**Hand-over after visit: drive motor for sweepers and small augers**

The customer builds mobile sweepers and augers. They want a hydraulic torque motor that turns the tool slowly and strongly, straight from its own shaft. They expect 10,000 a year at a middle price: sound, but not premium.

**Performance**
- The machine supplies up to 55 L/min at 140 bar. They need at least 160 N·m at that pressure and 450 rpm at that flow.
- It must run both ways by swapping supply and return. There are two oil lines and no third line to tank.
- Peak side load on the hub is 5 kN, 45 mm ahead of the mounting face. The tool also pushes the shaft inward with 4 kN.
- 1,500 hours at full pressure and speed.
- Outdoors in mud and spray, oil from -20 to 80 °C.

**What it bolts to**
- SAE A two-bolt face: 82.55 mm register, 3.2 mm deep; 1/2 inch bolts 106.4 mm apart.
- Hub with ANSI B92.1 spline, 14 teeth, 12/24 pitch, 31.75 mm, held by a 5/8-18 bolt. The shaft's tip stands 57 mm ahead of the face.
- Valve block, centred 64 mm behind the face and seated 63.5 mm off the shaft's axis. It has two 12 mm ports 36 mm apart and four 5/16-18 screws on a 70 x 22 mm pattern. Its flat underside reaches rearward over the motor.

**Room and mass**
- At most 210 mm behind the mounting face, within a 150 mm square centred on the shaft, and 15 kg.

**Service**
- Worn running parts must come out without pressing out the shaft's bearings.

**Our works**
We are hydraulic pump and motor makers. The lathes have no face-grooving tool, so ring grooves in faces have to be milled. Assembly is by hand.

**Design reasoning**

**Torque straight from the shaft**

Torque and speed bracket the displacement. With 80 % of the theoretical torque reaching the shaft, 160 N·m at 140 bar needs 2π × 160 / (14 × 0.8) = 90 cm³ a turn. With 90 % of 55 L/min doing useful work, 450 rpm allows at most 110 cm³. I take 100 cm³.

A 20 cm³ gear motor with a 5:1 reduction would do it, but adds a whole gear stage to a middle-priced product. A five-cylinder radial piston motor needs 20 cm³ a piston, say 35 mm bore and 21 mm stroke. Throw 10.5, pin 12, shoe 8, piston 30 and head 12 mm add up to 72.5 mm from the axis. That barely fits the square's 75 mm, and five fitted pistons with their shoes and heads are too much work for a middle price.

So I choose an orbital rotor: six lobes inside a ring of seven, circling 3.5 mm off centre. It turns back one lobe per orbit, so one shaft turn takes six orbits and 42 chamber fillings. The reduction comes free. Fixed lobes in the ring would be simpler, but they slide under load at low speed. I use seven loose rollers, nominally 22 mm, on an 82 mm circle.

The rotor rolls about a point 7 × 3.5 = 24.5 mm from the axis, and oil acts between sealing contacts 54.5 and 10.7 mm from that point. With a rotor 11.15 mm thick, displacement is π × 11.15 × (54.5² - 10.7²) = 100 cm³. Theoretical torque at 140 bar is 14 × 100 / 2π = 223 N·m.

A link with a 12-tooth spline at each end takes the turning to the shaft and leaves the orbit behind. Its spline centres are about 58 mm apart, so it leans atan(3.5 / 58.1) = 3.45°. I barrel the teeth to a 35 mm radius so that leaning does not load their ends. Its waist is 22 mm, which gives 107 MPa in torsion at 223 N·m.

**Feeding the right chambers**

The pressure must advance with the orbit, six times as fast as the shaft turns. A slotted spool on the shaft could do that, but it needs a long running clearance, and the hub's side load would bend it into its bore. I extend the link beyond the rotor instead. Its nose carries a flat commutator round a circle of 5.62 mm radius. The commutator is ground 0.04 mm thinner than the 7.5 mm ring round it, and that sets the oil film.

The commutator's land separates inside from outside and is 8.3 mm wide over 8 mm windows, so it laps the window that is changing over by 0.15 mm a side. A polyimide ring on an O-ring separates the two pressures at the end cover.

Pressure has to act at right angles to the rotor's offset, so each window must serve a chamber a quarter turn away. Seven channels in one layer, running from 34 mm radius in to 21 mm, would sit about 7 mm apart. At 6 mm wide they leave webs of about 1 mm, too thin to punch in 4 mm sheet. I use two tiers: the first turns 30° at constant radius, the second 60° inward, with a transfer plate between. Each tier is two 4 mm sheets, so a channel is 6 x 8 mm. With three windows passing 55 L/min, oil moves at 6.4 m/s.

**A shaft that the oil pushes out**

Port A opens into the cavity round the shaft. Oil enters the hollow shaft through four 8 mm holes and follows the link to the commutator's inside. Port B feeds a ring gallery in the housing's rear face. From there oil passes beside the seven stack bolts, through oblong openings, to the commutator's outside.

Without a drain line, the shaft seal sees port pressure. The spline must pass through the seal, so the journal is 35 mm and the oil pushes the shaft out with 962 mm² × 14 MPa = 13.5 kN. A needle cage at the front would be thinner, but I estimate only some 240 hours for it at 155 bar, a tenth above the supply. A 40 x 60 x 6 roller thrust bearing should last several times as long. The inward push goes to a 2 mm needle thrust bearing at the shaft's rear.

Needle bearings centred 13 and 98.5 mm behind the face carry the side load. The front one takes 5 × 143.5 / 85.5 = 8.4 kN. It is packed with grease between the shaft seal and a dirt seal.

**Holding the stack shut**

The rotor set, manifold, commutator ring and cover are 125 mm plates behind the housing, so running parts come out from the rear. Seven 3/8-24 bolts at 70 N·m each pull about 70 / (0.2 × 0.00953) = 37 kN, some 250 kN together. At 140 bar, oil over the 117 mm outside of the seal grooves pushes with 150 kN. The remaining 100 kN resists about 0.1 × 100 kN × 49 mm = 490 N·m by friction, against the 223 N·m to be held, so I drew no dowels. That takes at least 196 kN of clamp, and 217 kN at 155 bar, where relief valves are to open. Bolt trials have to show that the scatter in tightening leaves those 217 kN. Openings 9.75 mm wide centre stator and manifold on the bolts.

The bolts stand in oil, so each head seals on a small O-ring and bears on iron round it. Five joints have 112 x 2 O-rings in milled grooves, 3 mm wide and 1.5 mm deep.

**Making 10,000 a year**

- Housing: sand-cast GJS-600, with drilled oilways. Its thinnest wall round the 60.3 mm cavity is 8.3 mm, where hoop stress is 58 MPa at 140 bar. Stator and cover are cast in the same iron.
- Shaft: forged 20MnCr5, splined, case-hardened and ground. The link is turned from bar in the same steel and hobbed, so its waist lies below the tooth roots.
- Rotor: 100Cr6, milled, broached, hardened through and ground. Rollers are upset from wire.
- Manifold: seven DC01 stampings of five kinds, brazed together. A notch in each rim shows its place. The two outer plates are then case-hardened and their running faces ground.
- Wear plate (20MnCr5) and commutator ring (C45): cut from plate. The commutator is turned from 20MnCr5 bar and its seal groove milled; the seal is turned from polyimide tube.
- Bought: bearings, seals, O-rings, bolts and washers.

**Assembly**

The front bearing and dirt seal go in from the front. From the rear come back-up ring, washer, shaft seal, front thrust bearing and inner bearing. The shaft follows; its 59.6 mm thrust collar passes the inner bearing's 60 mm bore. Then come rear thrust bearing, link, wear plate, stator, rotor, rollers, brazed manifold, commutator set and cover, with an O-ring at each joint. The bolts are tightened crosswise, and port seals and shaft hardware go on last.

**Check against the brief**

- 160 N·m at 140 bar: to be tested; it needs 72 % of the theoretical 223 N·m.
- 450 rpm at 55 L/min: to be tested; the theoretical speed is 550 rpm.
- Both directions, two lines: met.
- 5 kN side load: the shaft's neck sees about 139 MPa with full torque and inward push, without the notches at its 1.5 mm fillet and the spline roots. Its fatigue strength isn't shown and has to be worked out with them before release. Bearing life under lasting side load is to be worked out once the customer names that load, and tested.
- 4 kN inward push: to be tested on the rear needle bearing.
- 1,500 hours: to be tested. The front thrust bearing carries the highest load when port A is fed. For 40.5 million turns at 13.5 kN it needs a dynamic rating of 13.5 × 40.5^0.3 = 41 kN, to be checked against its catalogue first.
- Mud, spray, -20 to 80 °C: to be tested.
- Mounting face, spline and valve block: met. The pilot is 82.53 mm and 2.8 mm high. The spline's teeth are 3.25 mm thick against a nominal 3.32, so they enter a tight hub. The port face stands 1 mm above the body, so the block clears it.
- Room: met, 186.3 mm behind the face and 132 x 127 mm across.
- Mass: met, 13.2 kg.
- Service from the rear: met.
- Middle price: not costed.

Some weak spots remain. Bolt clearance can shift the valve's timing by about 3°. Leakage lets a load creep with the ports blocked; the customer has to say whether any tool must be held still, as that would take a separate brake. Rotor and commutator sets have to be replaced as matched sets. The machine's relief valve matters: at 240 bar the opening force would be 258 kN, more than the clamp. A brush running on against blocked ports could build up such pressure out of that valve's reach and spray hot oil, so the motor can't be released until the customer's valve block has a relief valve each way between the motor's ports, set at 155 bar, where the opening force is 167 kN. Until then, a safe stop against blocked ports is missed. The customer has to say whether the block has such valves or room for them. It also has to be worked out how much oil a brush running on drives through them, and how far above 155 bar the pressure then climbs: at 230 bar the opening force is 247 kN and the clamp is all but used up. If the block can't take them, they have to be designed into the end cover, which both pressures reach. The model doesn't have these two relief valves yet.

design.py (build123d, millimetres) builds the pieces and their assembly, and ends with product, the parts list, where each made piece names the folder of its shop programs. Part 1 of 2:

FILE: design.py
"""Orbital hydraulic motor, 100 cm3 a turn: SAE A flange, splined shaft, manifold ports.

Each piece is built about Z, with the shaft's tip toward +Z and the port pad toward +X.
"""
from cmath import rect
from math import acos, atan, cos, degrees, hypot, radians, sin, tan

from build123d import *


# Mounting face to SAE J744, size A, two bolts, with an orbital motor's short pilot and holes for 1/2 inch bolts; it lies at z = 0
PILOT_D, PILOT_H, PILOT_CHAMFER = 82.53, 2.8, 0.4
MOUNT_SPAN, MOUNT_HOLE = 106.4, 13.5
FLANGE_R, FLANGE_TIP_R, FLANGE_CORNER, FLANGE_SLOPE = 49, 66, 12, 21
FLANGE_T, FLANGE_TIP_T = 16.5, 15
EAR_T, EAR_CUT_D, EAR_CUT_W, EAR_CUT_Y = 13.5, 80, 6, 79.5  # seats for 27 washers, cut from the side in place of back spot faces
RELIEF_W, RELIEF_DEPTH = 3, 0.4

# Housing
STOCK, BLEND = 2.5, 3
HOUSING_R, WAIST_R, COLLAR_R, SWELL_R, NECK_R = 62.5, 56.5, 44, 41.5, 38.5
REAR_Z, BELL_Z, SWELL_Z, NECK_Z, WAIST_Z, COLLAR_Z = -112, -73, -57, -51, -43, -38
POCKET_W, POCKET_FILLET = 70, 12
PAD_TOP, PAD_W, PAD_CREST_W = 63.5, 89, 34  # the highest face on its side, so that a valve block may reach over the body
PAD_FRONT_Z, PAD_CORNER_Z, PAD_REAR_Z = -38.5, -42, -86
PORT_D, PORT_Y, PORT_Z = 12, 18, -64
PORT_DEPTHS = {-PORT_Y: 47, PORT_Y: 23}  # A into the cavity, B into the feed hole
PORT_SEAT_D, PORT_SEAT_DEPTH, PORT_CORD = 20, 1.9, 2.5
PAD_THREAD, PAD_PITCH, PAD_TAP_DEPTH, PAD_DRILL, PAD_DRILL_DEPTH = 7.94, 1.411, 13, 6.5, 16.5  # 5/16-18 UNC
PAD_HOLES = [(y, PORT_Z + z) for y in (-35, 35) for z in (-11, 11)]
FEED_D, FEED_X = 13, 43
GALLERY_R, GALLERY_W, GALLERY_DEPTH = 46, 16, 4.5

# Bearings and seals as (bore, outside, width), with the places of their front faces
JOURNAL_D, REAR_JOURNAL_D = 35, 60
DIRT_SEAL, DIRT_SEAL_Z = (JOURNAL_D, 56, 5), 2.5
OUTER_BEARING_Z = -3  # HK3520, packed with grease, with the six sizes below
NEEDLE_BEARING_BORE = 35  # shaft diameter, inside the needles
NEEDLE_BEARING_OD = 42  # outside diameter, once pressed in
NEEDLE_BEARING_L = 20  # width
NEEDLE_BEARING_NEEDLE = 2.5  # needle diameter
NEEDLE_BEARING_N = 36  # needles
NEEDLE_BEARING_WALL = 1.0  # cup wall
GREASE_ROOM_D, GREASE_ROOM_Z, THROAT_D, THROAT_Z = 39, OUTER_BEARING_Z - NEEDLE_BEARING_L, 35.6, -29.5
BACKUP_RING, BACKUP_RING_Z = (35.15, 40, 1.5), -33.5
BACKUP_WASHER, BACKUP_WASHER_Z = (35.2, 44.9, 1), BACKUP_RING_Z - BACKUP_RING[2]
SHAFT_SEAL, SHAFT_SEAL_Z = (JOURNAL_D, 45, 6), BACKUP_WASHER_Z - BACKUP_WASHER[2]
# There is no case drain: fed at port A, the oil pushes the shaft out against the front thrust bearing.
THRUST_WASHER, THRUST_BEARING, THRUST_Z, CAVITY_D = (40.25, 59.8, 1), (40.1, 59.8, 6), -43.5, 60.3
INNER_BEARING, INNER_BEARING_Z = (REAR_JOURNAL_D, 68, 20), REAR_Z + 23.5
REAR_THRUST = (44.5, 63.4, 2)
THRUST_ROLLERS, REAR_THRUST_NEEDLES = (18, 6), (24, 5)  # count and length
DIRT_SEAT_R, DIRT_SEAL_OVER = DIRT_SEAL[1] / 2, 0.09  # a metal case is at least so much oversize, ISO 6194
OUTER_SEAT_R, INNER_SEAT_R = (NEEDLE_BEARING_OD - 0.033) / 2, (INNER_BEARING[1] - 0.039) / 2  # the low limits of N7

# Output shaft; spline to ANSI B92.1, 14 teeth, 12/24 pitch, 30 degrees, side fit
OUT_SPLINE = (14, 25.4 / 12, 30)  # teeth, module, pressure angle
OUT_D, OUT_ROOT_D, OUT_TOOTH, ROOT_FILLET = 31.75, 26.4, 3.25, 0.5
TIP_Z, SPLINE_Z, RAMP_Z, RUNOUT_Z, SHOULDER_Z, JOURNAL_Z = 57, 32.5, 27.5, 26.5, 10.5, 7.5
SHAFT_NECK_D, SHOULDER_D = 27, 32.5
CENTRE_D = 17.5
BARREL_D, BARREL_Z, SHAFT_REAR_Z = 56, THRUST_Z - 2 * THRUST_WASHER[2] - THRUST_BEARING[2], REAR_Z + 2.4
THRUST_COLLAR_D, THRUST_COLLAR_W = 59.6, 3.5  # backs the whole roller track, and passes through the inner bearing
HUB_D, HUB_Z, HUB_FILLET = 39.95, BARREL_Z + 6.8, 0.3  # centres the thrust cage and the washer that turns
SPIGOT_D, SPIGOT_H = 44.3, 1.6
SHAFT_BORE_D, SOCKET_Z, CHIP_GROOVE_Z, CHIP_GROOVE_W, FLOOR_Z = 36.5, -79, -65, 6, -58
SIDE_HOLE_D, SIDE_HOLE_Z, SIDE_HOLES = 8, -84, 4
TIP_THREAD, TIP_PITCH, TIP_TAP_DEPTH, TIP_DRILL, TIP_DRILL_DEPTH = 15.88, 1.411, 26.5, 14.5, 31  # 5/8-18 UNF
TIP_BOLT_L, TIP_BOLT_AF, TIP_BOLT_HEAD = 31.75, 23.8, 9.9
LOCK_WASHER, LOCK_WASHER_RISE, FLAT_WASHER = (16.2, 26.8, 4), 4, (16.7, 40, 3.8)

# Stack of plates, from the housing rearward
STACK_D, SEAM = 125, 0.5
WEAR_T, STATOR_T, FACE_LAYER_T, CHANNEL_T, TRANSFER_T, RING_T, COVER_T = 11.5, 11.2, 2.8, 4, 3, 7.5, 12.5
CHANNEL_LAYERS, COVER_RIM = 2, 6.5
OIL_FILM = 0.04
WEAR_Z = REAR_Z - WEAR_T
STATOR_Z = WEAR_Z - STATOR_T
PORT_PLATE_Z = STATOR_Z - FACE_LAYER_T
TRANSFER_Z = PORT_PLATE_Z - CHANNEL_LAYERS * CHANNEL_T - TRANSFER_T
VALVE_PLATE_Z = TRANSFER_Z - CHANNEL_LAYERS * CHANNEL_T - FACE_LAYER_T
RING_Z = VALVE_PLATE_Z - RING_T
COVER_Z = RING_Z - COVER_T
BOLT_R, BOLT_D, BOLT_PITCH, BOLT_L = 49, 9.53, 1.058, 82.55  # 3/8-24 UNF, tightened to 70 Nm
BOLT_AF, BOLT_HEAD, BOLT_FLANGE = 14.3, 9.9, 20.6
BOLT_TAP_DEPTH, BOLT_DRILL, BOLT_DRILL_DEPTH = 23.5, 8.5, 27  # from the rear face
SLOT_W, SLOT_INNER_R = 10, 46  # oil passes beside the bolts
GUIDE_W = 9.75  # these closer openings centre stator and manifold on the bolts, and so time the valve
SEAL_R, SEAL_CORD, GROOVE_W, GROOVE_DEPTH = 57, 2, 3, 1.5
WEAR_BORE = 35
COVER_STEP_D, DOME_D, DOME_H, COVER_RECESS_D, COVER_RECESS_DEPTH = 117, 70, 7, 25, 2.4
SPOT_D, SPOT_DEPTH, BOLT_SEAT_D, BOLT_SEAT_DEPTH, BOLT_CORD = 25, 3.5, 13.5, 1.2, 1.5  # each head bears on iron, round its seal

# Rotor set: 42 chamber fillings of 2.39 cm3 a turn; each pocket wraps 232 degrees of its roller
ROLLERS, ROLLER_D, ROLLER_R, ROLLER_PLAY, OFFSET, STATOR_BORE = 7, 22, 41, 0.03, 3.5, 75
ROTOR_END_PLAY = 0.05  # the bolts' clamp takes up about half of it
LOBES, ROTOR_T = ROLLERS - 1, STATOR_T - ROTOR_END_PLAY
OIL_SLOT_W, OIL_SLOT_R = 3, 19  # deepened spline roots pass the oil

# Manifold and commutator; two tiers of channels lead from each chamber's port to the valve window a quarter turn further on
LINK_HOLE, WINDOW_D, WINDOW_R, CHAMBER_PORT_R = 25, 8, 21, 34
CHANNEL_W, TRANSFER_TURN, WINDOW_TURN = 6, 30, 90
NOTCH_R, NOTCH_DEPTH = 4, 1.2  # each kind of layer has its notch in the rim, which shows its place and side in the pack
NOTCHES = {"front": 80, "rear": 90, "port": 100, "transfer": 110, "valve": 120}
RING_BORE, VALVE_LAP = 70, 0.15
WEB_T, WEB_FILLET, WEB_HOLE_D, WEB_HOLE_R, WEB_HOLES = 5, 1, 5, 12, 6
VALVE_GROOVE_W, VALVE_GROOVE_DEPTH, VALVE_GROOVE_FILLET = 3, 3, 0.5
VALVE_SEAL_W, VALVE_SEAL_H, VALVE_O_RING_R = 2.6, 1.4, 21.5

# Drive link, measured from the middle of its front spline
LINK_SPLINE, LINK_D, LINK_ROOT_D, LINK_TOOTH, LINK_FILLET = (12, 2.5, 25), 34.5, 23.25, 3.6, 1.3
SOCKET_MINOR_D, SOCKET_MAJOR_D, SOCKET_SPACE = 28, 35.6, 3.9
CROWN_R, CROWN_REACH = 35, 6.5  # barrelled flanks: as the link leans, they bear well inside their ends
LINK_FRONT_W, LINK_REAR_W, LINK_WAIST_D, STEM_D, NOSE_D, BUTTON_D = 12, 8.8, 22, 10, 12, 10
PIVOT_Z = -71
LEAN = atan(OFFSET / (PIVOT_Z - STATOR_Z - STATOR_T / 2))
THROW = (PIVOT_Z - RING_Z - WEB_T / 2) * tan(LEAN)
LINK_FRONT_Z, LINK_REAR_Z, NOSE_Z = FLOOR_Z - PIVOT_Z - 0.7, -OFFSET / sin(LEAN), -THROW / sin(LEAN)
LAND_R, LAND_W = hypot(WINDOW_R, THROW), WINDOW_D + 2 * VALVE_LAP  # the land covers the window that is changing over

UP = (Align.CENTER, Align.CENTER, Align.MIN)


def link_head(middle, width):
    half = [(LINK_WAIST_D / 2, width / 2), (LINK_D / 2 - 0.3, width / 2 - 0.8), (LINK_D / 2, 1.5)]
    return [*[(r, middle + z) for r, z in half], *[(r, middle - z) for r, z in half[::-1]]]


# Half sections as (radius, z)
FRONT_BORE = [(DIRT_SEAT_R + 0.5, PILOT_H), (DIRT_SEAT_R, PILOT_H - 1), (DIRT_SEAT_R, DIRT_SEAL_Z - DIRT_SEAL[2]),
              (OUTER_SEAT_R + 0.3, DIRT_SEAL_Z - DIRT_SEAL[2]), (OUTER_SEAT_R, OUTER_BEARING_Z - 0.5), (OUTER_SEAT_R, GREASE_ROOM_Z),
              (GREASE_ROOM_D / 2, GREASE_ROOM_Z), (GREASE_ROOM_D / 2, THROAT_Z)]
REAR_BORE = [(INNER_SEAT_R + 0.5, REAR_Z), (INNER_SEAT_R, REAR_Z + 2), (INNER_SEAT_R, INNER_BEARING_Z),
             (CAVITY_D / 2, INNER_BEARING_Z), (CAVITY_D / 2, THRUST_Z), (SHAFT_SEAL[1] / 2 + 0.3, THRUST_Z),
             (SHAFT_SEAL[1] / 2, THRUST_Z + 0.8), (SHAFT_SEAL[1] / 2, BACKUP_WASHER_Z), (BACKUP_RING[1] / 2, BACKUP_WASHER_Z),
             (BACKUP_RING[1] / 2, BACKUP_RING_Z), (THROAT_D / 2, BACKUP_RING_Z), (THROAT_D / 2, THROAT_Z)]
SHAFT_FRONT = [(OUT_D / 2 - 1.2, TIP_Z), (OUT_D / 2, TIP_Z - 1.2), (OUT_D / 2, SPLINE_Z), (SHAFT_NECK_D / 2, RAMP_Z),
               (SHAFT_NECK_D / 2, SHOULDER_Z, 1.5), (SHOULDER_D / 2, SHOULDER_Z), (SHOULDER_D / 2, JOURNAL_Z + 2.2),
               (JOURNAL_D / 2, JOURNAL_Z), (JOURNAL_D / 2, HUB_Z + 2.5), (JOURNAL_D / 2 - 0.4, HUB_Z + 1.2), (JOURNAL_D / 2 - 0.4, HUB_Z, 0.8)]
SHAFT_COLLAR = [(HUB_D / 2 - 0.6, HUB_Z), (HUB_D / 2, HUB_Z - 0.6), (HUB_D / 2, BARREL_Z, HUB_FILLET), (THRUST_COLLAR_D / 2 - 0.3, BARREL_Z),
                (THRUST_COLLAR_D / 2, BARREL_Z - 0.8), (THRUST_COLLAR_D / 2, BARREL_Z - THRUST_COLLAR_W), (BARREL_D / 2, BARREL_Z - THRUST_COLLAR_W - 3)]
SHAFT_REAR = [(SPIGOT_D / 2, SHAFT_REAR_Z - SPIGOT_H), (SPIGOT_D / 2, SHAFT_REAR_Z, ROOT_FILLET), (REAR_JOURNAL_D / 2 - 0.5, SHAFT_REAR_Z),
              (REAR_JOURNAL_D / 2, SHAFT_REAR_Z + 0.5), (REAR_JOURNAL_D / 2, INNER_BEARING_Z - 1.5),
              (REAR_JOURNAL_D / 2 - 0.5, INNER_BEARING_Z - 0.5), (BARREL_D / 2, INNER_BEARING_Z - 0.5, 0.8)]
SHAFT_BORE = [(SHAFT_BORE_D / 2 + 1, SHAFT_REAR_Z - SPIGOT_H), (SHAFT_BORE_D / 2, SHAFT_REAR_Z - SPIGOT_H + 1),
              (SHAFT_BORE_D / 2, SOCKET_Z), (SOCKET_MINOR_D / 2, SOCKET_Z + 2), (SOCKET_MINOR_D / 2, FLOOR_Z, 0.8)]
# Both ends of the link are cones of its lean, and so lie flat on the shaft's floor and on the cover.
FRONT_HEAD, REAR_HEAD = link_head(0, LINK_FRONT_W), link_head(LINK_REAR_Z, LINK_REAR_W)
LINK_FRONT = [(0, LINK_FRONT_Z), (BUTTON_D / 2, LINK_FRONT_Z - BUTTON_D / 2 * tan(LEAN)), (*FRONT_HEAD[0], 1), *FRONT_HEAD[1:5],
              (*FRONT_HEAD[5], 1), (*REAR_HEAD[0], 1), *REAR_HEAD[1:3]]
LINK_REAR = [*REAR_HEAD[3:], (STEM_D / 2, LINK_REAR_Z - LINK_REAR_W / 2, 2), (STEM_D / 2, NOSE_Z + 5)]
LINK_NOSE = [(NOSE_D / 2 - 0.25, NOSE_Z + 3), (NOSE_D / 2 - OIL_FILM, NOSE_Z + 0.4), (NOSE_D / 2 - OIL_FILM, NOSE_Z - 0.4),
             (NOSE_D / 2 - 0.25, NOSE_Z - 3), (STEM_D / 2, NOSE_Z - 4), (0, NOSE_Z - 4 - STEM_D / 2 * tan(LEAN))]


def polar(radius, angle):
    return radius * cos(radians(angle)), radius * sin(radians(angle))


def revolved(*corners):
    """A solid about Z from corners (radius, z) or (radius, z, fillet)."""
    with BuildPart() as solid:
        with BuildSketch(Plane.XZ) as half:
            Polygon(*[c[:2] for c in corners], align=None)
            for r, z, radius in (c for c in corners if len(c) == 3):
                fillet(half.vertices().sort_by_distance((r, z, 0))[0], radius)
        revolve(axis=Axis.Z)
    return solid.part


def spline_section(teeth, module, pressure_angle, tooth, root_d, tip_d, root_fillet=0):
    """An involute spline whose teeth are that thick on the pitch circle."""
    pitch_r = module * teeth / 2
    base_r = pitch_r * cos(radians(pressure_angle))

    def involute(r):
        angle = acos(base_r / r)
        return tan(angle) - angle

    left = [polar(r, degrees(tooth / 2 / pitch_r + involute(pitch_r) - involute(r))) for r in (max(base_r, root_d / 2), pitch_r, tip_d / 2)]
    right = [(x, -y) for x, y in left]
    with BuildSketch() as one:
        with BuildLine():
            ThreePointArc(right)
            ThreePointArc(right[2], (tip_d / 2, 0), left[2])
            ThreePointArc(left[::-1])
            Polyline(left[0], (0, 0), right[0])
        make_face()
    with BuildSketch() as section:
        Circle(root_d / 2)
        with PolarLocations(0, teeth, 180 / teeth):
            add(one.sketch)
        if root_fillet:
            fillet(section.vertices().sort_by_distance((0, 0, 0))[:2 * teeth], root_fillet)
    return section.sketch


def socket_section(oil_slots=False):
    with BuildSketch() as section:
        add(spline_section(*LINK_SPLINE, SOCKET_SPACE, SOCKET_MINOR_D, SOCKET_MAJOR_D))
        if oil_slots:
            with PolarLocations(OIL_SLOT_R - OIL_SLOT_W, LINK_SPLINE[0], 180 / LINK_SPLINE[0]):
                SlotOverall(2 * OIL_SLOT_W, OIL_SLOT_W)
    return section.sketch


def lobe_point(angle, outside=0):
    """The rotor's flank: one roller radius inside the epitrochoid that the rollers' centres trace."""
    slow, fast = rect(ROLLER_R, radians(angle)), rect(OFFSET, ROLLERS * radians(angle))
    normal = slow + ROLLERS * fast
    point = slow + fast - (ROLLER_D / 2 - outside) * normal / abs(normal)
    return point.real, point.imag


def drilled(d, depth, mouth_d=None, mouth_depth=0):
    """A blind hole down from z = 0 with a 140 degree point, and a thread or seat at its mouth."""
    mouth = [(mouth_d / 2, 0), (mouth_d / 2, -mouth_depth)] if mouth_d else []
    return revolved((0, 0), *mouth, (d / 2, -mouth_depth), (d / 2, -depth), (0, -depth - d / 2 * tan(radians(20))))


def make_housing_casting():
    """The housing with its machining stock; the mould parts in the XZ plane."""
    over = 2 * STOCK
    with BuildPart() as pocket:  # room for a mounting bolt and its spanner; its floor swells over the oil cavity
        with BuildSketch(Plane.XY.offset(REAR_Z)) as section:
            Polygon((1 - POCKET_W / 2, 10), (POCKET_W / 2 - 1, 10), (POCKET_W / 2 + 1, 70), (-1 - POCKET_W / 2, 70), align=None)
            Circle(NECK_R, mode=Mode.SUBTRACT)
            fillet(section.vertices().sort_by(Axis.Y)[:2], POCKET_FILLET)
        extrude(amount=-REAR_Z)
        add(revolved((30, over), (90, over), (90, BELL_Z - 42), (50, BELL_Z + 2, 2 * BLEND), (30, BELL_Z + 8)), mode=Mode.INTERSECT)
        fillet([e for e in pocket.edges() if e.center().Z < PORT_Z and e.center().Y < 69], 5)
        add(revolved((0, REAR_Z), (SWELL_R, REAR_Z), (SWELL_R, SWELL_Z, BLEND), (NECK_R - 1, NECK_Z), (0, NECK_Z)), mode=Mode.SUBTRACT)
        fillet(pocket.edges(Select.NEW), BLEND)
    with BuildPart() as casting:
        add(revolved((0, REAR_Z - over), (HOUSING_R, REAR_Z - over), (HOUSING_R, BELL_Z, BLEND), (WAIST_R, BELL_Z + 4, BLEND),
                     (WAIST_R, WAIST_Z, BLEND), (COLLAR_R, COLLAR_Z, BLEND), (COLLAR_R, -over), (0, -over)), rotation=(0, 0, 180))
        with BuildSketch(Plane.YZ.offset(PAD_TOP + over)) as pad:
            side = [(PAD_CREST_W / 2, PAD_FRONT_Z - 0.5), (PAD_W / 2, PAD_CORNER_Z), (PAD_W / 2, PAD_REAR_Z)]
            Polygon((0, PAD_FRONT_Z), *[(-y, z) for y, z in side], (0, PAD_REAR_Z - 1.5), *side[::-1], align=None)
            fillet([v for v in pad.vertices() if abs(v.X) > PAD_CREST_W], BLEND)
        extrude(amount=-50)
        fillet(casting.edges(Select.NEW), 2.5)
        with PolarLocations(0, 2):
            add(pocket.part, mode=Mode.SUBTRACT)
        fillet([e for e in casting.edges(Select.NEW) if e.center().Z < -FLANGE_TIP_T], BLEND / 2)
        with BuildPart():
            with BuildSketch(Plane.XY.offset(over)) as flange:
                high, wide = FLANGE_R / cos(radians(FLANGE_SLOPE)), FLANGE_R / sin(radians(FLANGE_SLOPE))
                Polygon((high, 0), (0, wide), (-high, 0), (0, -wide), align=None)
                fillet([v for v in flange.vertices() if abs(v.X) > FLANGE_R], FLANGE_R)
                Circle(FLANGE_TIP_R, mode=Mode.INTERSECT)
                fillet([v for v in flange.vertices() if abs(v.Y) > FLANGE_R], FLANGE_CORNER)
            extrude(amount=-2 * FLANGE_T)
            with BuildSketch(Plane.YZ):  # draft on the flange's back
                Polygon((70, over), (-70, over), (-70, -FLANGE_TIP_T), (0, -FLANGE_T), (70, -FLANGE_TIP_T), align=None)
            extrude(amount=HOUSING_R, both=True, mode=Mode.INTERSECT)
        fillet(casting.edges(Select.NEW), BLEND)
        Cylinder(PILOT_D / 2 + STOCK, PILOT_H + over, align=UP)
    return casting.part


def make_housing():
    pad, rear = Plane.YZ.offset(PAD_TOP), Plane((0, 0, REAR_Z), (1, 0, 0), (0, 0, -1))
    with BuildPart() as housing:
        add(make_housing_casting())
        add(revolved(*FRONT_BORE, *REAR_BORE[::-1], (PAD_W, REAR_Z), (PAD_W, 0), (PILOT_D / 2, 0), (PILOT_D / 2, PILOT_H - PILOT_CHAMFER),
                     (PILOT_D / 2 - PILOT_CHAMFER, PILOT_H)), mode=Mode.INTERSECT)
        chamfer(housing.faces().sort_by(Axis.Z)[0].outer_wire().edges(), SEAM)
        add(make_ring(PILOT_D, PILOT_D + 2 * RELIEF_W, -RELIEF_DEPTH), mode=Mode.SUBTRACT)
        split(bisect_by=pad, keep=Keep.BOTTOM)
        with Locations(pad):
            for y, depth in PORT_DEPTHS.items():
                with Locations((y, PORT_Z)):
                    add(drilled(PORT_D, depth, PORT_SEAT_D, PORT_SEAT_DEPTH), mode=Mode.SUBTRACT)
            with Locations(*PAD_HOLES):
                add(drilled(PAD_DRILL, PAD_DRILL_DEPTH, PAD_THREAD, PAD_TAP_DEPTH), mode=Mode.SUBTRACT)
        with Locations(rear):
            add(make_groove(GALLERY_R, GALLERY_W, -GALLERY_DEPTH), mode=Mode.SUBTRACT)
            add(make_groove(SEAL_R, GROOVE_W, -GROOVE_DEPTH), mode=Mode.SUBTRACT)
            with Locations((FEED_X, -PORT_Y)):
                add(drilled(FEED_D, PORT_Z - REAR_Z), mode=Mode.SUBTRACT)
            with PolarLocations(BOLT_R, ROLLERS):
                add(drilled(BOLT_DRILL, BOLT_DRILL_DEPTH, BOLT_D, BOLT_TAP_DEPTH), mode=Mode.SUBTRACT)
        with GridLocations(0, MOUNT_SPAN, 1, 2):
            Hole(MOUNT_HOLE / 2, FLANGE_T)
        with Locations((0, 0, -EAR_T - EAR_CUT_W)), GridLocations(0, 2 * EAR_CUT_Y, 1, 2):
            Cylinder(EAR_CUT_D / 2, EAR_CUT_W, align=UP, mode=Mode.SUBTRACT)
    return housing.part


def make_shaft():
    with BuildPart() as shaft:
        add(revolved((0, TIP_Z), *SHAFT_FRONT, *SHAFT_COLLAR, *SHAFT_REAR[::-1], *SHAFT_BORE, (0, FLOOR_Z)))
        with BuildSketch(Plane.XY.offset(RUNOUT_Z)):
            Circle(OUT_D)
            add(spline_section(*OUT_SPLINE, OUT_TOOTH, OUT_ROOT_D, OUT_D + 0.5, ROOT_FILLET), mode=Mode.SUBTRACT)
        extrude(amount=TIP_Z, mode=Mode.SUBTRACT)
        with Locations((0, 0, TIP_Z)):
            add(drilled(TIP_DRILL, TIP_DRILL_DEPTH, TIP_THREAD, TIP_TAP_DEPTH), mode=Mode.SUBTRACT)
            CounterSinkHole(TIP_DRILL / 2, CENTRE_D / 2, TIP_TAP_DEPTH, 60)
        low, high = ((SHAFT_BORE_D / 2, z, ROOT_FILLET) for z in (CHIP_GROOVE_Z, CHIP_GROOVE_Z + CHIP_GROOVE_W))
        add(revolved((0, low[1]), low, high, (0, high[1])), mode=Mode.SUBTRACT)
        with BuildSketch(Plane.XY.offset(SOCKET_Z)):
            add(socket_section())
        extrude(amount=CHIP_GROOVE_Z - SOCKET_Z, mode=Mode.SUBTRACT)
        with Locations((0, 0, SIDE_HOLE_Z)), PolarLocations(BARREL_D / 2, SIDE_HOLES):
            Cylinder(SIDE_HOLE_D / 2, BARREL_D / 2, rotation=(0, 90, 0), mode=Mode.SUBTRACT)
    return shaft.part


def make_drive_link():
    with BuildPart() as teeth:
        for z in (-CROWN_REACH, 0, CROWN_REACH):
            relief = z ** 2 / CROWN_R
            with BuildSketch(Plane.XY.offset(z)):
                add(spline_section(*LINK_SPLINE, LINK_TOOTH - relief, LINK_ROOT_D, LINK_D + 0.5 - relief, LINK_FILLET))
        loft()
    gaps = Cylinder(LINK_D, 2 * CROWN_REACH) - teeth.part
    with BuildPart() as link:
        add(revolved(*LINK_FRONT, *LINK_REAR, *LINK_NOSE))
        with Locations((0, 0, 0), (0, 0, LINK_REAR_Z)):
            add(gaps, mode=Mode.SUBTRACT)
    return link.part


def make_rotor():
    with BuildPart() as rotor:
        with BuildSketch():
            with BuildLine():
                Spline([lobe_point(angle) for angle in range(360)], periodic=True)
            make_face()
            add(socket_section(oil_slots=True), mode=Mode.SUBTRACT)
        extrude(amount=ROTOR_T)
    return rotor.part


def make_roller():
    with BuildPart() as roller:
        Cylinder((ROLLER_D - ROLLER_PLAY) / 2, ROTOR_T, align=UP)
    return roller.part


def make_stack_plate(thickness, bore, slot=SLOT_W, seam=SEAM):
    """A disc of the stack, with its seven oblong bolt openings."""
    with BuildPart() as plate:
        Cylinder(STACK_D / 2, thickness, align=UP)
        if seam:
            chamfer(plate.edges().filter_by(GeomType.CIRCLE), seam)
        with BuildSketch():
            Circle(bore / 2)
            with PolarLocations((BOLT_R + SLOT_INNER_R) / 2, ROLLERS):
                SlotCenterToCenter(BOLT_R - SLOT_INNER_R, slot)
        extrude(amount=thickness, mode=Mode.SUBTRACT)
    return plate.part


def make_wear_plate():
    return make_stack_plate(WEAR_T, WEAR_BORE)


def make_stator():
    with BuildPart() as stator:
        add(make_stack_plate(STATOR_T, STATOR_BORE, GUIDE_W))
        with PolarLocations(ROLLER_R, ROLLERS, 180):
            Hole(ROLLER_D / 2)
        with Locations((0, 0, 0), (0, 0, STATOR_T - GROOVE_DEPTH)):
            add(make_groove(SEAL_R, GROOVE_W, GROOVE_DEPTH), mode=Mode.SUBTRACT)
    return stator.part


def make_layer(kind, thickness, bore, opening):
    """A layer of the manifold, with that opening for each chamber."""
    with BuildPart() as plate:
        add(make_stack_plate(thickness, bore, GUIDE_W, seam=0))
        with BuildSketch():
            with PolarLocations(0, ROLLERS):
                add(opening)
            with Locations(polar(STACK_D / 2 + NOTCH_R - NOTCH_DEPTH, NOTCHES[kind])):
                Circle(NOTCH_R)
        extrude(amount=thickness, mode=Mode.SUBTRACT)
    return plate.part


def window(radius, angle):
    return Pos(polar(radius, angle)) * Circle(WINDOW_D / 2)


def channel(start, end, end_r):
    path = ThreePointArc(polar(CHAMBER_PORT_R, start), polar((CHAMBER_PORT_R + end_r) / 2, (start + end) / 2), polar(end_r, end))
    return SlotArc(path.edge(), CHANNEL_W)


def make_port_plate():
    return make_layer("port", FACE_LAYER_T, WEAR_BORE, window(CHAMBER_PORT_R, 0))


def make_front_channel_plate():
    return make_layer("front", CHANNEL_T, WEAR_BORE, channel(0, TRANSFER_TURN, CHAMBER_PORT_R))


def make_transfer_plate():
    return make_layer("transfer", TRANSFER_T, LINK_HOLE, window(CHAMBER_PORT_R, TRANSFER_TURN))


def make_rear_channel_plate():
    return make_layer("rear", CHANNEL_T, LINK_HOLE, channel(TRANSFER_TURN, WINDOW_TURN, WINDOW_R))


def make_valve_plate():
    return make_layer("valve", FACE_LAYER_T, LINK_HOLE, window(WINDOW_R, WINDOW_TURN))


def make_commutator_ring():
    with BuildPart() as ring:
        add(make_stack_plate(RING_T, RING_BORE))
        with PolarLocations(BOLT_R / 2, ROLLERS):  # the bolt openings lead inward
            Box(BOLT_R, SLOT_W, RING_T, align=UP, mode=Mode.SUBTRACT)
        with Locations((0, 0, RING_T)):
            add(make_groove(SEAL_R, GROOVE_W, -GROOVE_DEPTH), mode=Mode.SUBTRACT)
    return ring.part


def make_commutator():
    with BuildPart() as commutator:
        add(make_ring(NOSE_D, 2 * LAND_R + LAND_W, RING_T - OIL_FILM))
        with Locations((0, 0, WEB_T)):
            Cylinder(LAND_R - LAND_W / 2, RING_T, align=UP, mode=Mode.SUBTRACT)
        fillet(commutator.faces().filter_by(Plane.XY).sort_by(Axis.Z)[1].outer_wire().edges(), WEB_FILLET)
        with PolarLocations(WEB_HOLE_R, WEB_HOLES):  # the same pressure on both sides of the web
            Hole(WEB_HOLE_D / 2)
        add(make_groove(LAND_R, VALVE_GROOVE_W, VALVE_GROOVE_DEPTH), mode=Mode.SUBTRACT)
        fillet(commutator.faces().filter_by(Plane.XY).group_by(Axis.Z)[1].edges(), VALVE_GROOVE_FILLET)
    return commutator.part


def make_commutator_seal():
    """The O-ring under it keeps it on the cover."""
    return make_groove(LAND_R, VALVE_SEAL_W, VALVE_SEAL_H)


def make_cover_casting(stock=STOCK):
    rim = STACK_D / 2 + stock
    return revolved((0, -DOME_H), (DOME_D / 2 - DOME_H, -DOME_H, BLEND), (DOME_D / 2, 0, BLEND), (rim, 0),
                    (rim + stock / 5, COVER_T + stock), (0, COVER_T + stock))


def make_end_cover():
    with BuildPart() as cover:
        add(make_cover_casting(stock=0))
        add(revolved((COVER_STEP_D / 2, 0), (COVER_STEP_D / 2, COVER_T - COVER_RIM, 1), (STACK_D, COVER_T - COVER_RIM), (STACK_D, 0)), mode=Mode.SUBTRACT)
        chamfer(cover.edges().filter_by(GeomType.CIRCLE).sort_by(SortBy.RADIUS)[-2:], SEAM)
        with Locations((0, 0, COVER_T)):
            add(make_groove(SEAL_R, GROOVE_W, -GROOVE_DEPTH), mode=Mode.SUBTRACT)
            Hole(COVER_RECESS_D / 2, COVER_RECESS_DEPTH)
        with PolarLocations(BOLT_R, ROLLERS):
            Hole(SLOT_W / 2)
            Cylinder(SPOT_D / 2, SPOT_DEPTH, align=UP, mode=Mode.SUBTRACT)
            Cylinder(BOLT_SEAT_D / 2, SPOT_DEPTH + BOLT_SEAT_DEPTH, align=UP, mode=Mode.SUBTRACT)
    return cover.part


def make_ring(bore, outside, width):
    with BuildPart() as ring:
        with BuildSketch():
            Circle(outside / 2)
            Circle(bore / 2, mode=Mode.SUBTRACT)
        extrude(amount=width)
    return ring.part


def make_groove(radius, width, depth):
    return make_ring(2 * radius - width, 2 * radius + width, depth)


def make_o_ring(radius, cord):
    with BuildPart() as ring:
        Torus(radius, cord / 2)
    return ring.part


def make_needle_bearing_cup():
    with BuildPart() as cup:
        Cylinder(NEEDLE_BEARING_OD / 2, NEEDLE_BEARING_L)
        fillet(cup.edges().filter_by(GeomType.CIRCLE), 0.8 * NEEDLE_BEARING_WALL)  # drawn and rolled over
        Cylinder(NEEDLE_BEARING_OD / 2 - NEEDLE_BEARING_WALL, NEEDLE_BEARING_L - 2 * NEEDLE_BEARING_WALL, mode=Mode.SUBTRACT)
        Cylinder(NEEDLE_BEARING_BORE / 2 + 0.2 * NEEDLE_BEARING_NEEDLE, NEEDLE_BEARING_L, mode=Mode.SUBTRACT)  # the lips keep the cage in
    return Pos(0, 0, NEEDLE_BEARING_L / 2) * cup.part


def make_needle_bearing_needles():
    middle, room = (NEEDLE_BEARING_BORE + NEEDLE_BEARING_NEEDLE) / 2, NEEDLE_BEARING_L - 2 * NEEDLE_BEARING_WALL
    with BuildPart() as needles:
        Cylinder(middle + 0.25 * NEEDLE_BEARING_NEEDLE, room - 0.2)  # the cage
        Cylinder(middle - 0.2 * NEEDLE_BEARING_NEEDLE, room, mode=Mode.SUBTRACT)
        with PolarLocations(middle, NEEDLE_BEARING_N):
            Cylinder(NEEDLE_BEARING_NEEDLE / 2 - 0.01, room - 0.4 * NEEDLE_BEARING_NEEDLE - 0.6)
    return Pos(0, 0, NEEDLE_BEARING_L / 2) * needles.part


def make_inner_bearing_cup(bore, outside, width):
    lip, rim = bore / 2 + 0.5, outside / 2
    return revolved((lip, 0), (rim, 0, 0.8), (rim, width, 0.8), (lip, width), (lip, width - 1), (rim - 1, width - 1), (rim - 1, 1), (lip, 1))


def make_inner_bearing_needles(bore, outside, width):
    needle = (outside - bore) / 2 - 1
    with BuildPart() as needles:
        with Locations((0, 0, 1.1)):
            add(make_ring(bore + 0.6 * needle, bore + 1.5 * needle, width - 2.2))
        with Locations((0, 0, width / 2)), PolarLocations((bore + needle) / 2, 36):
            Cylinder(needle / 2 - 0.01, width - 2.6 - 0.4 * needle)
    return needles.part


def make_thrust_bearing(bore, outside, width, count, length):
    with BuildPart() as bearing:
        with Locations((0, 0, width / 4)):
            add(make_ring(bore, outside, width / 2))
        with Locations((0, 0, width / 2)), PolarLocations((bore + outside) / 4, count):
            Cylinder(width / 2, length, rotation=(0, 90, 0))
    return bearing.part


def make_shaft_seal():
    r, rim, width = SHAFT_SEAL[0] / 2, SHAFT_SEAL[1] / 2, SHAFT_SEAL[2]
    return revolved((r + 0.3, 0), (rim, 0), (rim + 0.3, 1.5 - width), (rim, -width), (rim - 1.5, -width), (rim - 1.8, -2.5), (r + 1.8, -2.5),
                    (r + 1.5, 0.5 - width), (r + 0.5, 0.5 - width), (r - 0.4, 1.5 - width))


def make_dirt_seal_case():
    r, rim, width = DIRT_SEAL[0] / 2 + 3, DIRT_SEAT_R + DIRT_SEAL_OVER / 2, DIRT_SEAL[2]
    return revolved((r, 0), (rim, 0, 1), (rim, -width), (rim - 1, -width), (rim - 1, -1), (r, -1))


def make_dirt_seal_lip():
    r = DIRT_SEAL[0] / 2
    return revolved((r - 0.4, 0.3), (r + 0.8, 0.3), (r + 1.8, -0.6), (r + 3, 0), (r + 3, -1), (r + 6, -1), (r + 6, -2.2), (r + 1.5, -2.2), (r - 0.4, -0.4))


def make_bolt(d, length, across_flats, head, flange_d=0):
    flat = across_flats / 2
    with BuildPart() as bolt:
        with BuildSketch():
            RegularPolygon(flat, 6, major_radius=False)
        extrude(amount=head)
        add(revolved((0, 0), (flat - 0.5, 0), (flat + 3, 0.8), (flat + 3, head - 2), (flat - 0.5, head), (0, head)), mode=Mode.INTERSECT)
        add(revolved((0, 0), (d / 2, 0), (d / 2, 1 - length), (d / 2 - 1, -length), (0, -length)))
        if flange_d:
            add(revolved((0, 0), (flange_d / 2, 0), (flange_d / 2, 1.5), (0, head / 2)))
    return bolt.part


def make_lock_washer():
    bore, outside, thickness = LOCK_WASHER
    radius = (bore + outside) / 4
    with BuildPart() as washer:
        with BuildLine():
            Helix(LOCK_WASHER_RISE * 360 / 355, LOCK_WASHER_RISE, radius, lefthand=True)
        with BuildSketch(Plane.XZ), Locations((radius, thickness / 2)):
            RectangleRounded((outside - bore) / 2, thickness, 0.6)
        sweep(is_frenet=True)
    return washer.part


if __name__ == "__main__":
    MOTOR = Plane((0, 0, STACK_D / 2), x_dir=(0, 0, 1), z_dir=(1, 0, 0)).location

    def at(z, x=0, y=0):
        return MOTOR * Pos(x, y, z)

    def around(z, radius, start=0):
        return [at(z) * place for place in PolarLocations(radius, ROLLERS, start)]

    def copies(name, count=ROLLERS):
        return [f"{name}-{n + 1}" for n in range(count)]

    def thread(d, pitch, start, end, male=False):
        return {"male": male, "d": d, "pitch": pitch, "from": start, "to": end}

    def made(folder, material, finish, **more):
        return {"folder": folder, "material": material, "finish": finish, **more}

    def bought(name, material, finish, **more):
        return {"bought": name, "material": material, "finish": finish, **more}

    def hinge(name, on, place, **more):
        return {"name": name, "type": "hinge", "on": on, "moves": name, "at": place.position, "axis": [1, 0, 0], **more}

    def put(*names, side=-1, travel=120):
        return {"put": list(names), "from": [side, 0, 0], "travel": travel}

    def held(datums, *features):
        return {"general": "ISO 2768-mK", "datums": datums, "features": list(features)}

    def fit(r, z, size, **more):
        return {"at": [r, 0, z], "size": size, **more}

    def level(r, z, place, **more):
        return {"at": [r, 0, z], "place": place, **more}

    def pattern(radius, start, z, d, **more):
        return [{"at": place.position + (0, 0, z), "d": d, **more} for place in PolarLocations(radius, ROLLERS, start)]

    def disc(r, thickness, *features):
        return held([[r, 0, 0]], level(r, thickness, 0.008, ra=0.4), *features)

    roller, thrust_washer = make_roller(), make_ring(*THRUST_WASHER)
    front_channels, rear_channels = make_front_channel_plate(), make_rear_channel_plate()
    body_seal, port_seal = make_o_ring(SEAL_R, SEAL_CORD), make_o_ring((PORT_SEAT_D - PORT_CORD) / 2, PORT_CORD)
    stack_bolt = make_bolt(BOLT_D, BOLT_L, BOLT_AF, BOLT_HEAD, BOLT_FLANGE)
    bolt_seal = make_o_ring((BOLT_SEAT_D - BOLT_CORD) / 2, BOLT_CORD)
    SUNK = GROOVE_DEPTH / 2
    BODY_SEALS_Z = [REAR_Z + SUNK, WEAR_Z - SUNK, STATOR_Z + SUNK, VALVE_PLATE_Z - SUNK, RING_Z - SUNK]
    HEAD_Z, WASHER_Z = COVER_Z + SPOT_DEPTH, TIP_Z + LOCK_WASHER[2] + LOCK_WASHER_RISE

    assembly = Compound(children=[
        at(0) * make_housing(),  # Housing-1
        at(0) * make_shaft(),  # Output shaft-1
        at(PIVOT_Z) * Rot(0, degrees(LEAN), 0) * make_drive_link(),  # Drive link-1
        at(WEAR_Z) * make_wear_plate(),  # Wear plate-1
        at(STATOR_Z) * make_stator(),  # Stator-1
        at(STATOR_Z + ROTOR_END_PLAY / 2, -OFFSET) * Rot(0, 0, 180 / LOBES) * make_rotor(),  # Rotor-1
        *[place * roller for place in around(STATOR_Z + ROTOR_END_PLAY / 2, ROLLER_R, 180)],  # Roller
        at(PORT_PLATE_Z) * make_port_plate(),  # Manifold port plate-1
        *[at(PORT_PLATE_Z - CHANNEL_T * (n + 1)) * front_channels for n in range(CHANNEL_LAYERS)],  # Manifold front channel plate
        at(TRANSFER_Z) * make_transfer_plate(),  # Manifold transfer plate-1
        *[at(TRANSFER_Z - CHANNEL_T * (n + 1)) * rear_channels for n in range(CHANNEL_LAYERS)],  # Manifold rear channel plate
        at(VALVE_PLATE_Z) * make_valve_plate(),  # Manifold valve plate-1
        at(RING_Z) * make_commutator_ring(),  # Commutator ring-1
        at(RING_Z + OIL_FILM / 2, -THROW) * make_commutator(),  # Commutator-1
        at(RING_Z + (VALVE_SEAL_H + VALVE_GROOVE_DEPTH) / 2, -THROW) * make_o_ring(VALVE_O_RING_R, SEAL_CORD),  # Commutator O-ring-1
        at(RING_Z, -THROW) * make_commutator_seal(),  # Commutator seal-1
        at(COVER_Z) * make_end_cover(),  # End cover-1
        *[at(z) * body_seal for z in BODY_SEALS_Z],  # Body seal ring
        *[place * Rot(180, 0, 30) * stack_bolt for place in around(HEAD_Z, BOLT_R)],  # Stack bolt
        *[place * bolt_seal for place in around(HEAD_Z + BOLT_SEAT_DEPTH / 2, BOLT_R)],  # Bolt seal ring
        *[at(PORT_Z, PAD_TOP - PORT_SEAT_DEPTH + PORT_CORD / 2, y) * Rot(0, 90, 0) * port_seal for y in PORT_DEPTHS],  # Port O-ring
        at(DIRT_SEAL_Z) * make_dirt_seal_case(),  # Dirt seal case-1
        at(DIRT_SEAL_Z) * make_dirt_seal_lip(),  # Dirt seal lip-1
        at(GREASE_ROOM_Z) * make_needle_bearing_cup(),  # Outer bearing cup-1
        at(GREASE_ROOM_Z) * make_needle_bearing_needles(),  # Outer bearing needles-1
        at(INNER_BEARING_Z - INNER_BEARING[2]) * make_inner_bearing_cup(*INNER_BEARING),  # Inner bearing cup-1
        at(INNER_BEARING_Z - INNER_BEARING[2]) * make_inner_bearing_needles(*INNER_BEARING),  # Inner bearing needles-1
        at(BACKUP_WASHER_Z) * make_ring(*BACKUP_RING),  # Backup ring-1
        at(SHAFT_SEAL_Z) * make_ring(*BACKUP_WASHER),  # Backup washer-1
        at(SHAFT_SEAL_Z) * make_shaft_seal(),  # Shaft seal-1
        *[at(z) * thrust_washer for z in (THRUST_Z - THRUST_WASHER[2], BARREL_Z)],  # Thrust washer
        at(BARREL_Z + THRUST_WASHER[2]) * make_thrust_bearing(*THRUST_BEARING, *THRUST_ROLLERS),  # Front thrust bearing-1
        at(SHAFT_REAR_Z - REAR_THRUST[2]) * make_thrust_bearing(*REAR_THRUST, *REAR_THRUST_NEEDLES),  # Rear thrust bearing-1
        at(TIP_Z) * Rot(0, 0, 145) * make_lock_washer(),  # Lock washer-1
        at(WASHER_Z) * make_ring(*FLAT_WASHER),  # Flat washer-1
        at(WASHER_Z + FLAT_WASHER[2]) * Rot(0, 0, -15) * make_bolt(TIP_THREAD, TIP_BOLT_L, TIP_BOLT_AF, TIP_BOLT_HEAD),  # Shaft bolt-1
    ])

    MANIFOLD = ["Manifold port plate-1", *copies("Manifold front channel plate", CHANNEL_LAYERS), "Manifold transfer plate-1",
                *copies("Manifold rear channel plate", CHANNEL_LAYERS), "Manifold valve plate-1"]
    CASE_STEEL, BEARING_STEEL, BRIGHT, BLACK = "case-hardening steel 20MnCr5", "bearing steel 100Cr6", "bright steel", "black paint"
    OUTER, INNER = "drawn cup needle bearing HK3520, 35 x 42 x 20", "drawn cup needle bearing HK6020, 60 x 68 x 20"
    WIPER, RIM_R = "metal-cased dirt and water seal 35 x 56 x 5", STACK_D / 2 - 1.5
    PORT_A, PORT_B = (at(PORT_Z, PAD_TOP - 4, y).position for y in PORT_DEPTHS)
    GUIDES = pattern(BOLT_R, 0, 2, GUIDE_W, size="H11", position=0.1)
    CHAMBERS = [place.position for place in around(STATOR_Z + STATOR_T / 2, CHAMBER_PORT_R + 2)]

    product = {
        "name": "Orbital hydraulic torque motor",
        "yearly": 10000,
        "part_of": "hydraulic drive of a mobile machine",
        "stands": False,
        "mounted": ["Housing-1"],
        "pieces": {  # only outsides are painted: mounting face, pilot, port face and all inner faces stay bright
            "Housing": made("housing", "ductile iron GJS-600", BLACK, threads=[
                *[thread(BOLT_D, BOLT_PITCH, p.position + (0, 0, REAR_Z + GALLERY_DEPTH), p.position + (0, 0, REAR_Z + BOLT_TAP_DEPTH))
                  for p in PolarLocations(BOLT_R, ROLLERS)],
                *[thread(PAD_THREAD, PAD_PITCH, [PAD_TOP, y, z], [PAD_TOP - PAD_TAP_DEPTH, y, z]) for y, z in PAD_HOLES]]),
            "Output shaft": made("shaft", CASE_STEEL, BRIGHT, threads=[thread(TIP_THREAD, TIP_PITCH, [0, 0, TIP_Z], [0, 0, TIP_Z - TIP_TAP_DEPTH])]),
            "Drive link": made("drive_link", CASE_STEEL, BRIGHT),
            "Wear plate": made("wear_plate", CASE_STEEL, BLACK),
            "Stator": made("stator", "ductile iron GJS-600", BLACK),
            "Rotor": made("rotor", BEARING_STEEL, BRIGHT),
            "Roller": made("roller", BEARING_STEEL, BRIGHT),
            "Manifold port plate": made("port_plate", "steel DC01", BLACK),
            "Manifold front channel plate": made("front_channel_plate", "steel DC01", BLACK),
            "Manifold transfer plate": made("transfer_plate", "steel DC01", BLACK),
            "Manifold rear channel plate": made("rear_channel_plate", "steel DC01", BLACK),
            "Manifold valve plate": made("valve_plate", "steel DC01", BLACK),
            "Commutator ring": made("commutator_ring", "steel C45", BLACK),
            "Commutator": made("commutator", CASE_STEEL, BRIGHT),
            "Commutator seal": made("commutator_seal", "polyimide", "brown plastic"),
            "End cover": made("end_cover", "ductile iron GJS-600", BLACK),
            "Body seal ring": {"bought": "ORING 112x2", "material": "rubber NBR"},
            "Port O-ring": {"bought": "ORING 15x2.5", "material": "rubber NBR"},
            "Stack bolt": bought("hexagon flange bolt 3/8-24 UNF x 3 1/4, grade 8", "alloy steel 42CrMo4", BLACK,
                                 threads=[thread(BOLT_D, BOLT_PITCH, [0, 0, 25 - BOLT_L], [0, 0, -BOLT_L], male=True)]),
            "Bolt seal ring": {"bought": "ORING 10.5x1.5", "material": "rubber NBR"},
            "Commutator O-ring": {"bought": "ORING 41x2", "material": "rubber NBR"},
            "Dirt seal case": bought(WIPER, "steel DC01", BRIGHT),
            "Dirt seal lip": bought(WIPER, "rubber NBR", "black rubber"),
            "Outer bearing cup": bought(OUTER, "case-hardened sheet steel", BRIGHT),
            "Outer bearing needles": bought(OUTER, BEARING_STEEL, BRIGHT),
            "Inner bearing cup": bought(INNER, "case-hardened sheet steel", BRIGHT),
            "Inner bearing needles": bought(INNER, BEARING_STEEL, BRIGHT),
            "Backup ring": bought("PTFE back-up ring 35 x 40 x 1.5", "PTFE", "white plastic"),
            "Backup washer": bought("shim ring 35 x 45 x 1, steel, DIN 988", "spring steel", BRIGHT),
            "Shaft seal": bought("high-pressure rotary shaft seal 35 x 45 x 6, 240 bar", "rubber HNBR", "black rubber"),
            "Thrust washer": bought("thrust washer AS4060, 40 x 60 x 1", BEARING_STEEL, BRIGHT),
            "Front thrust bearing": bought("roller thrust bearing K81108, 40 x 60 x 6", BEARING_STEEL, BRIGHT),
            "Rear thrust bearing": bought("needle thrust bearing NTA2840, 44.45 x 63.5 x 2", BEARING_STEEL, BRIGHT),
            "Lock washer": bought("helical spring lock washer 5/8, ASME B18.21.1", "spring steel", "steel"),
            "Flat washer": bought("heavy flat washer 5/8, 16.7 x 40 x 3.8", "steel C45", "steel"),
            "Shaft bolt": bought("hexagon bolt 5/8-18 UNF x 1 1/4, grade 5", "bolt steel 23MnB4", "steel",
                                 threads=[thread(TIP_THREAD, TIP_PITCH, [0, 0, 0], [0, 0, -TIP_BOLT_L], male=True)]),
        },
        "bodies": {
            "frame": ["Housing-1"],
            "commutator": ["Commutator-1", "Commutator O-ring-1", "Commutator seal-1"],
            "rotor": ["Rotor-1"],
            "link": ["Drive link-1"],
            "shaft": ["Output shaft-1", "Lock washer-1", "Flat washer-1", "Shaft bolt-1", "Thrust washer-2",
                      "Outer bearing needles-1", "Inner bearing needles-1"],
            "front cage": ["Front thrust bearing-1"],
            "rear cage": ["Rear thrust bearing-1"],
            **{name.lower(): [name] for name in copies("Roller")},
        },
        "joins": [
            *[[name, "Housing-1", "press"] for name in ("Outer bearing cup-1", "Inner bearing cup-1", "Dirt seal case-1", "Shaft seal-1")],
            *[[name, "Housing-1", "rests"] for name in copies("Port O-ring", 2)],  # until the machine's valve block squeezes them
            *[[front, back, "braze"] for front, back in zip(MANIFOLD, MANIFOLD[1:])],
        ],
        # The commutator goes round with the rotor's offset; six orbits turn rotor, link and shaft once the other way.
        "joints": [
            hinge("orbit", "frame", at(RING_Z), moves="commutator"),  # it is also free to spin on the link's nose, which carries it
            hinge("rotor", "commutator", at(STATOR_Z, -OFFSET)),
            hinge("link", "commutator", at(RING_Z + WEB_T / 2, -THROW), axis=[cos(LEAN), 0, sin(LEAN)]),
            hinge("shaft", "frame", at(0)),
            hinge("front cage", "frame", at((THRUST_Z + BARREL_Z) / 2)),
            hinge("rear cage", "shaft", at(SHAFT_REAR_Z - 1)),
            *[hinge(name.lower(), "frame", place) for name, place in zip(copies("Roller"), around(STATOR_Z + STATOR_T / 2, ROLLER_R, 180))],
        ],
        "couples": [  # the rotor rolls on all seven rollers, and rotor, link and shaft turn one to one
            {"follows": "rotor", "drive": "orbit", "ratio": -ROLLERS / LOBES, "planet": True, "between": ["Rotor-1", "Roller-1"]},
            {"follows": "link", "drive": "rotor", "ratio": 1, "between": ["Drive link-1", "Rotor-1"]},
            {"follows": "shaft", "drive": "link", "ratio": 1 / ROLLERS, "planet": True, "between": ["Output shaft-1", "Drive link-1"]},
        ],
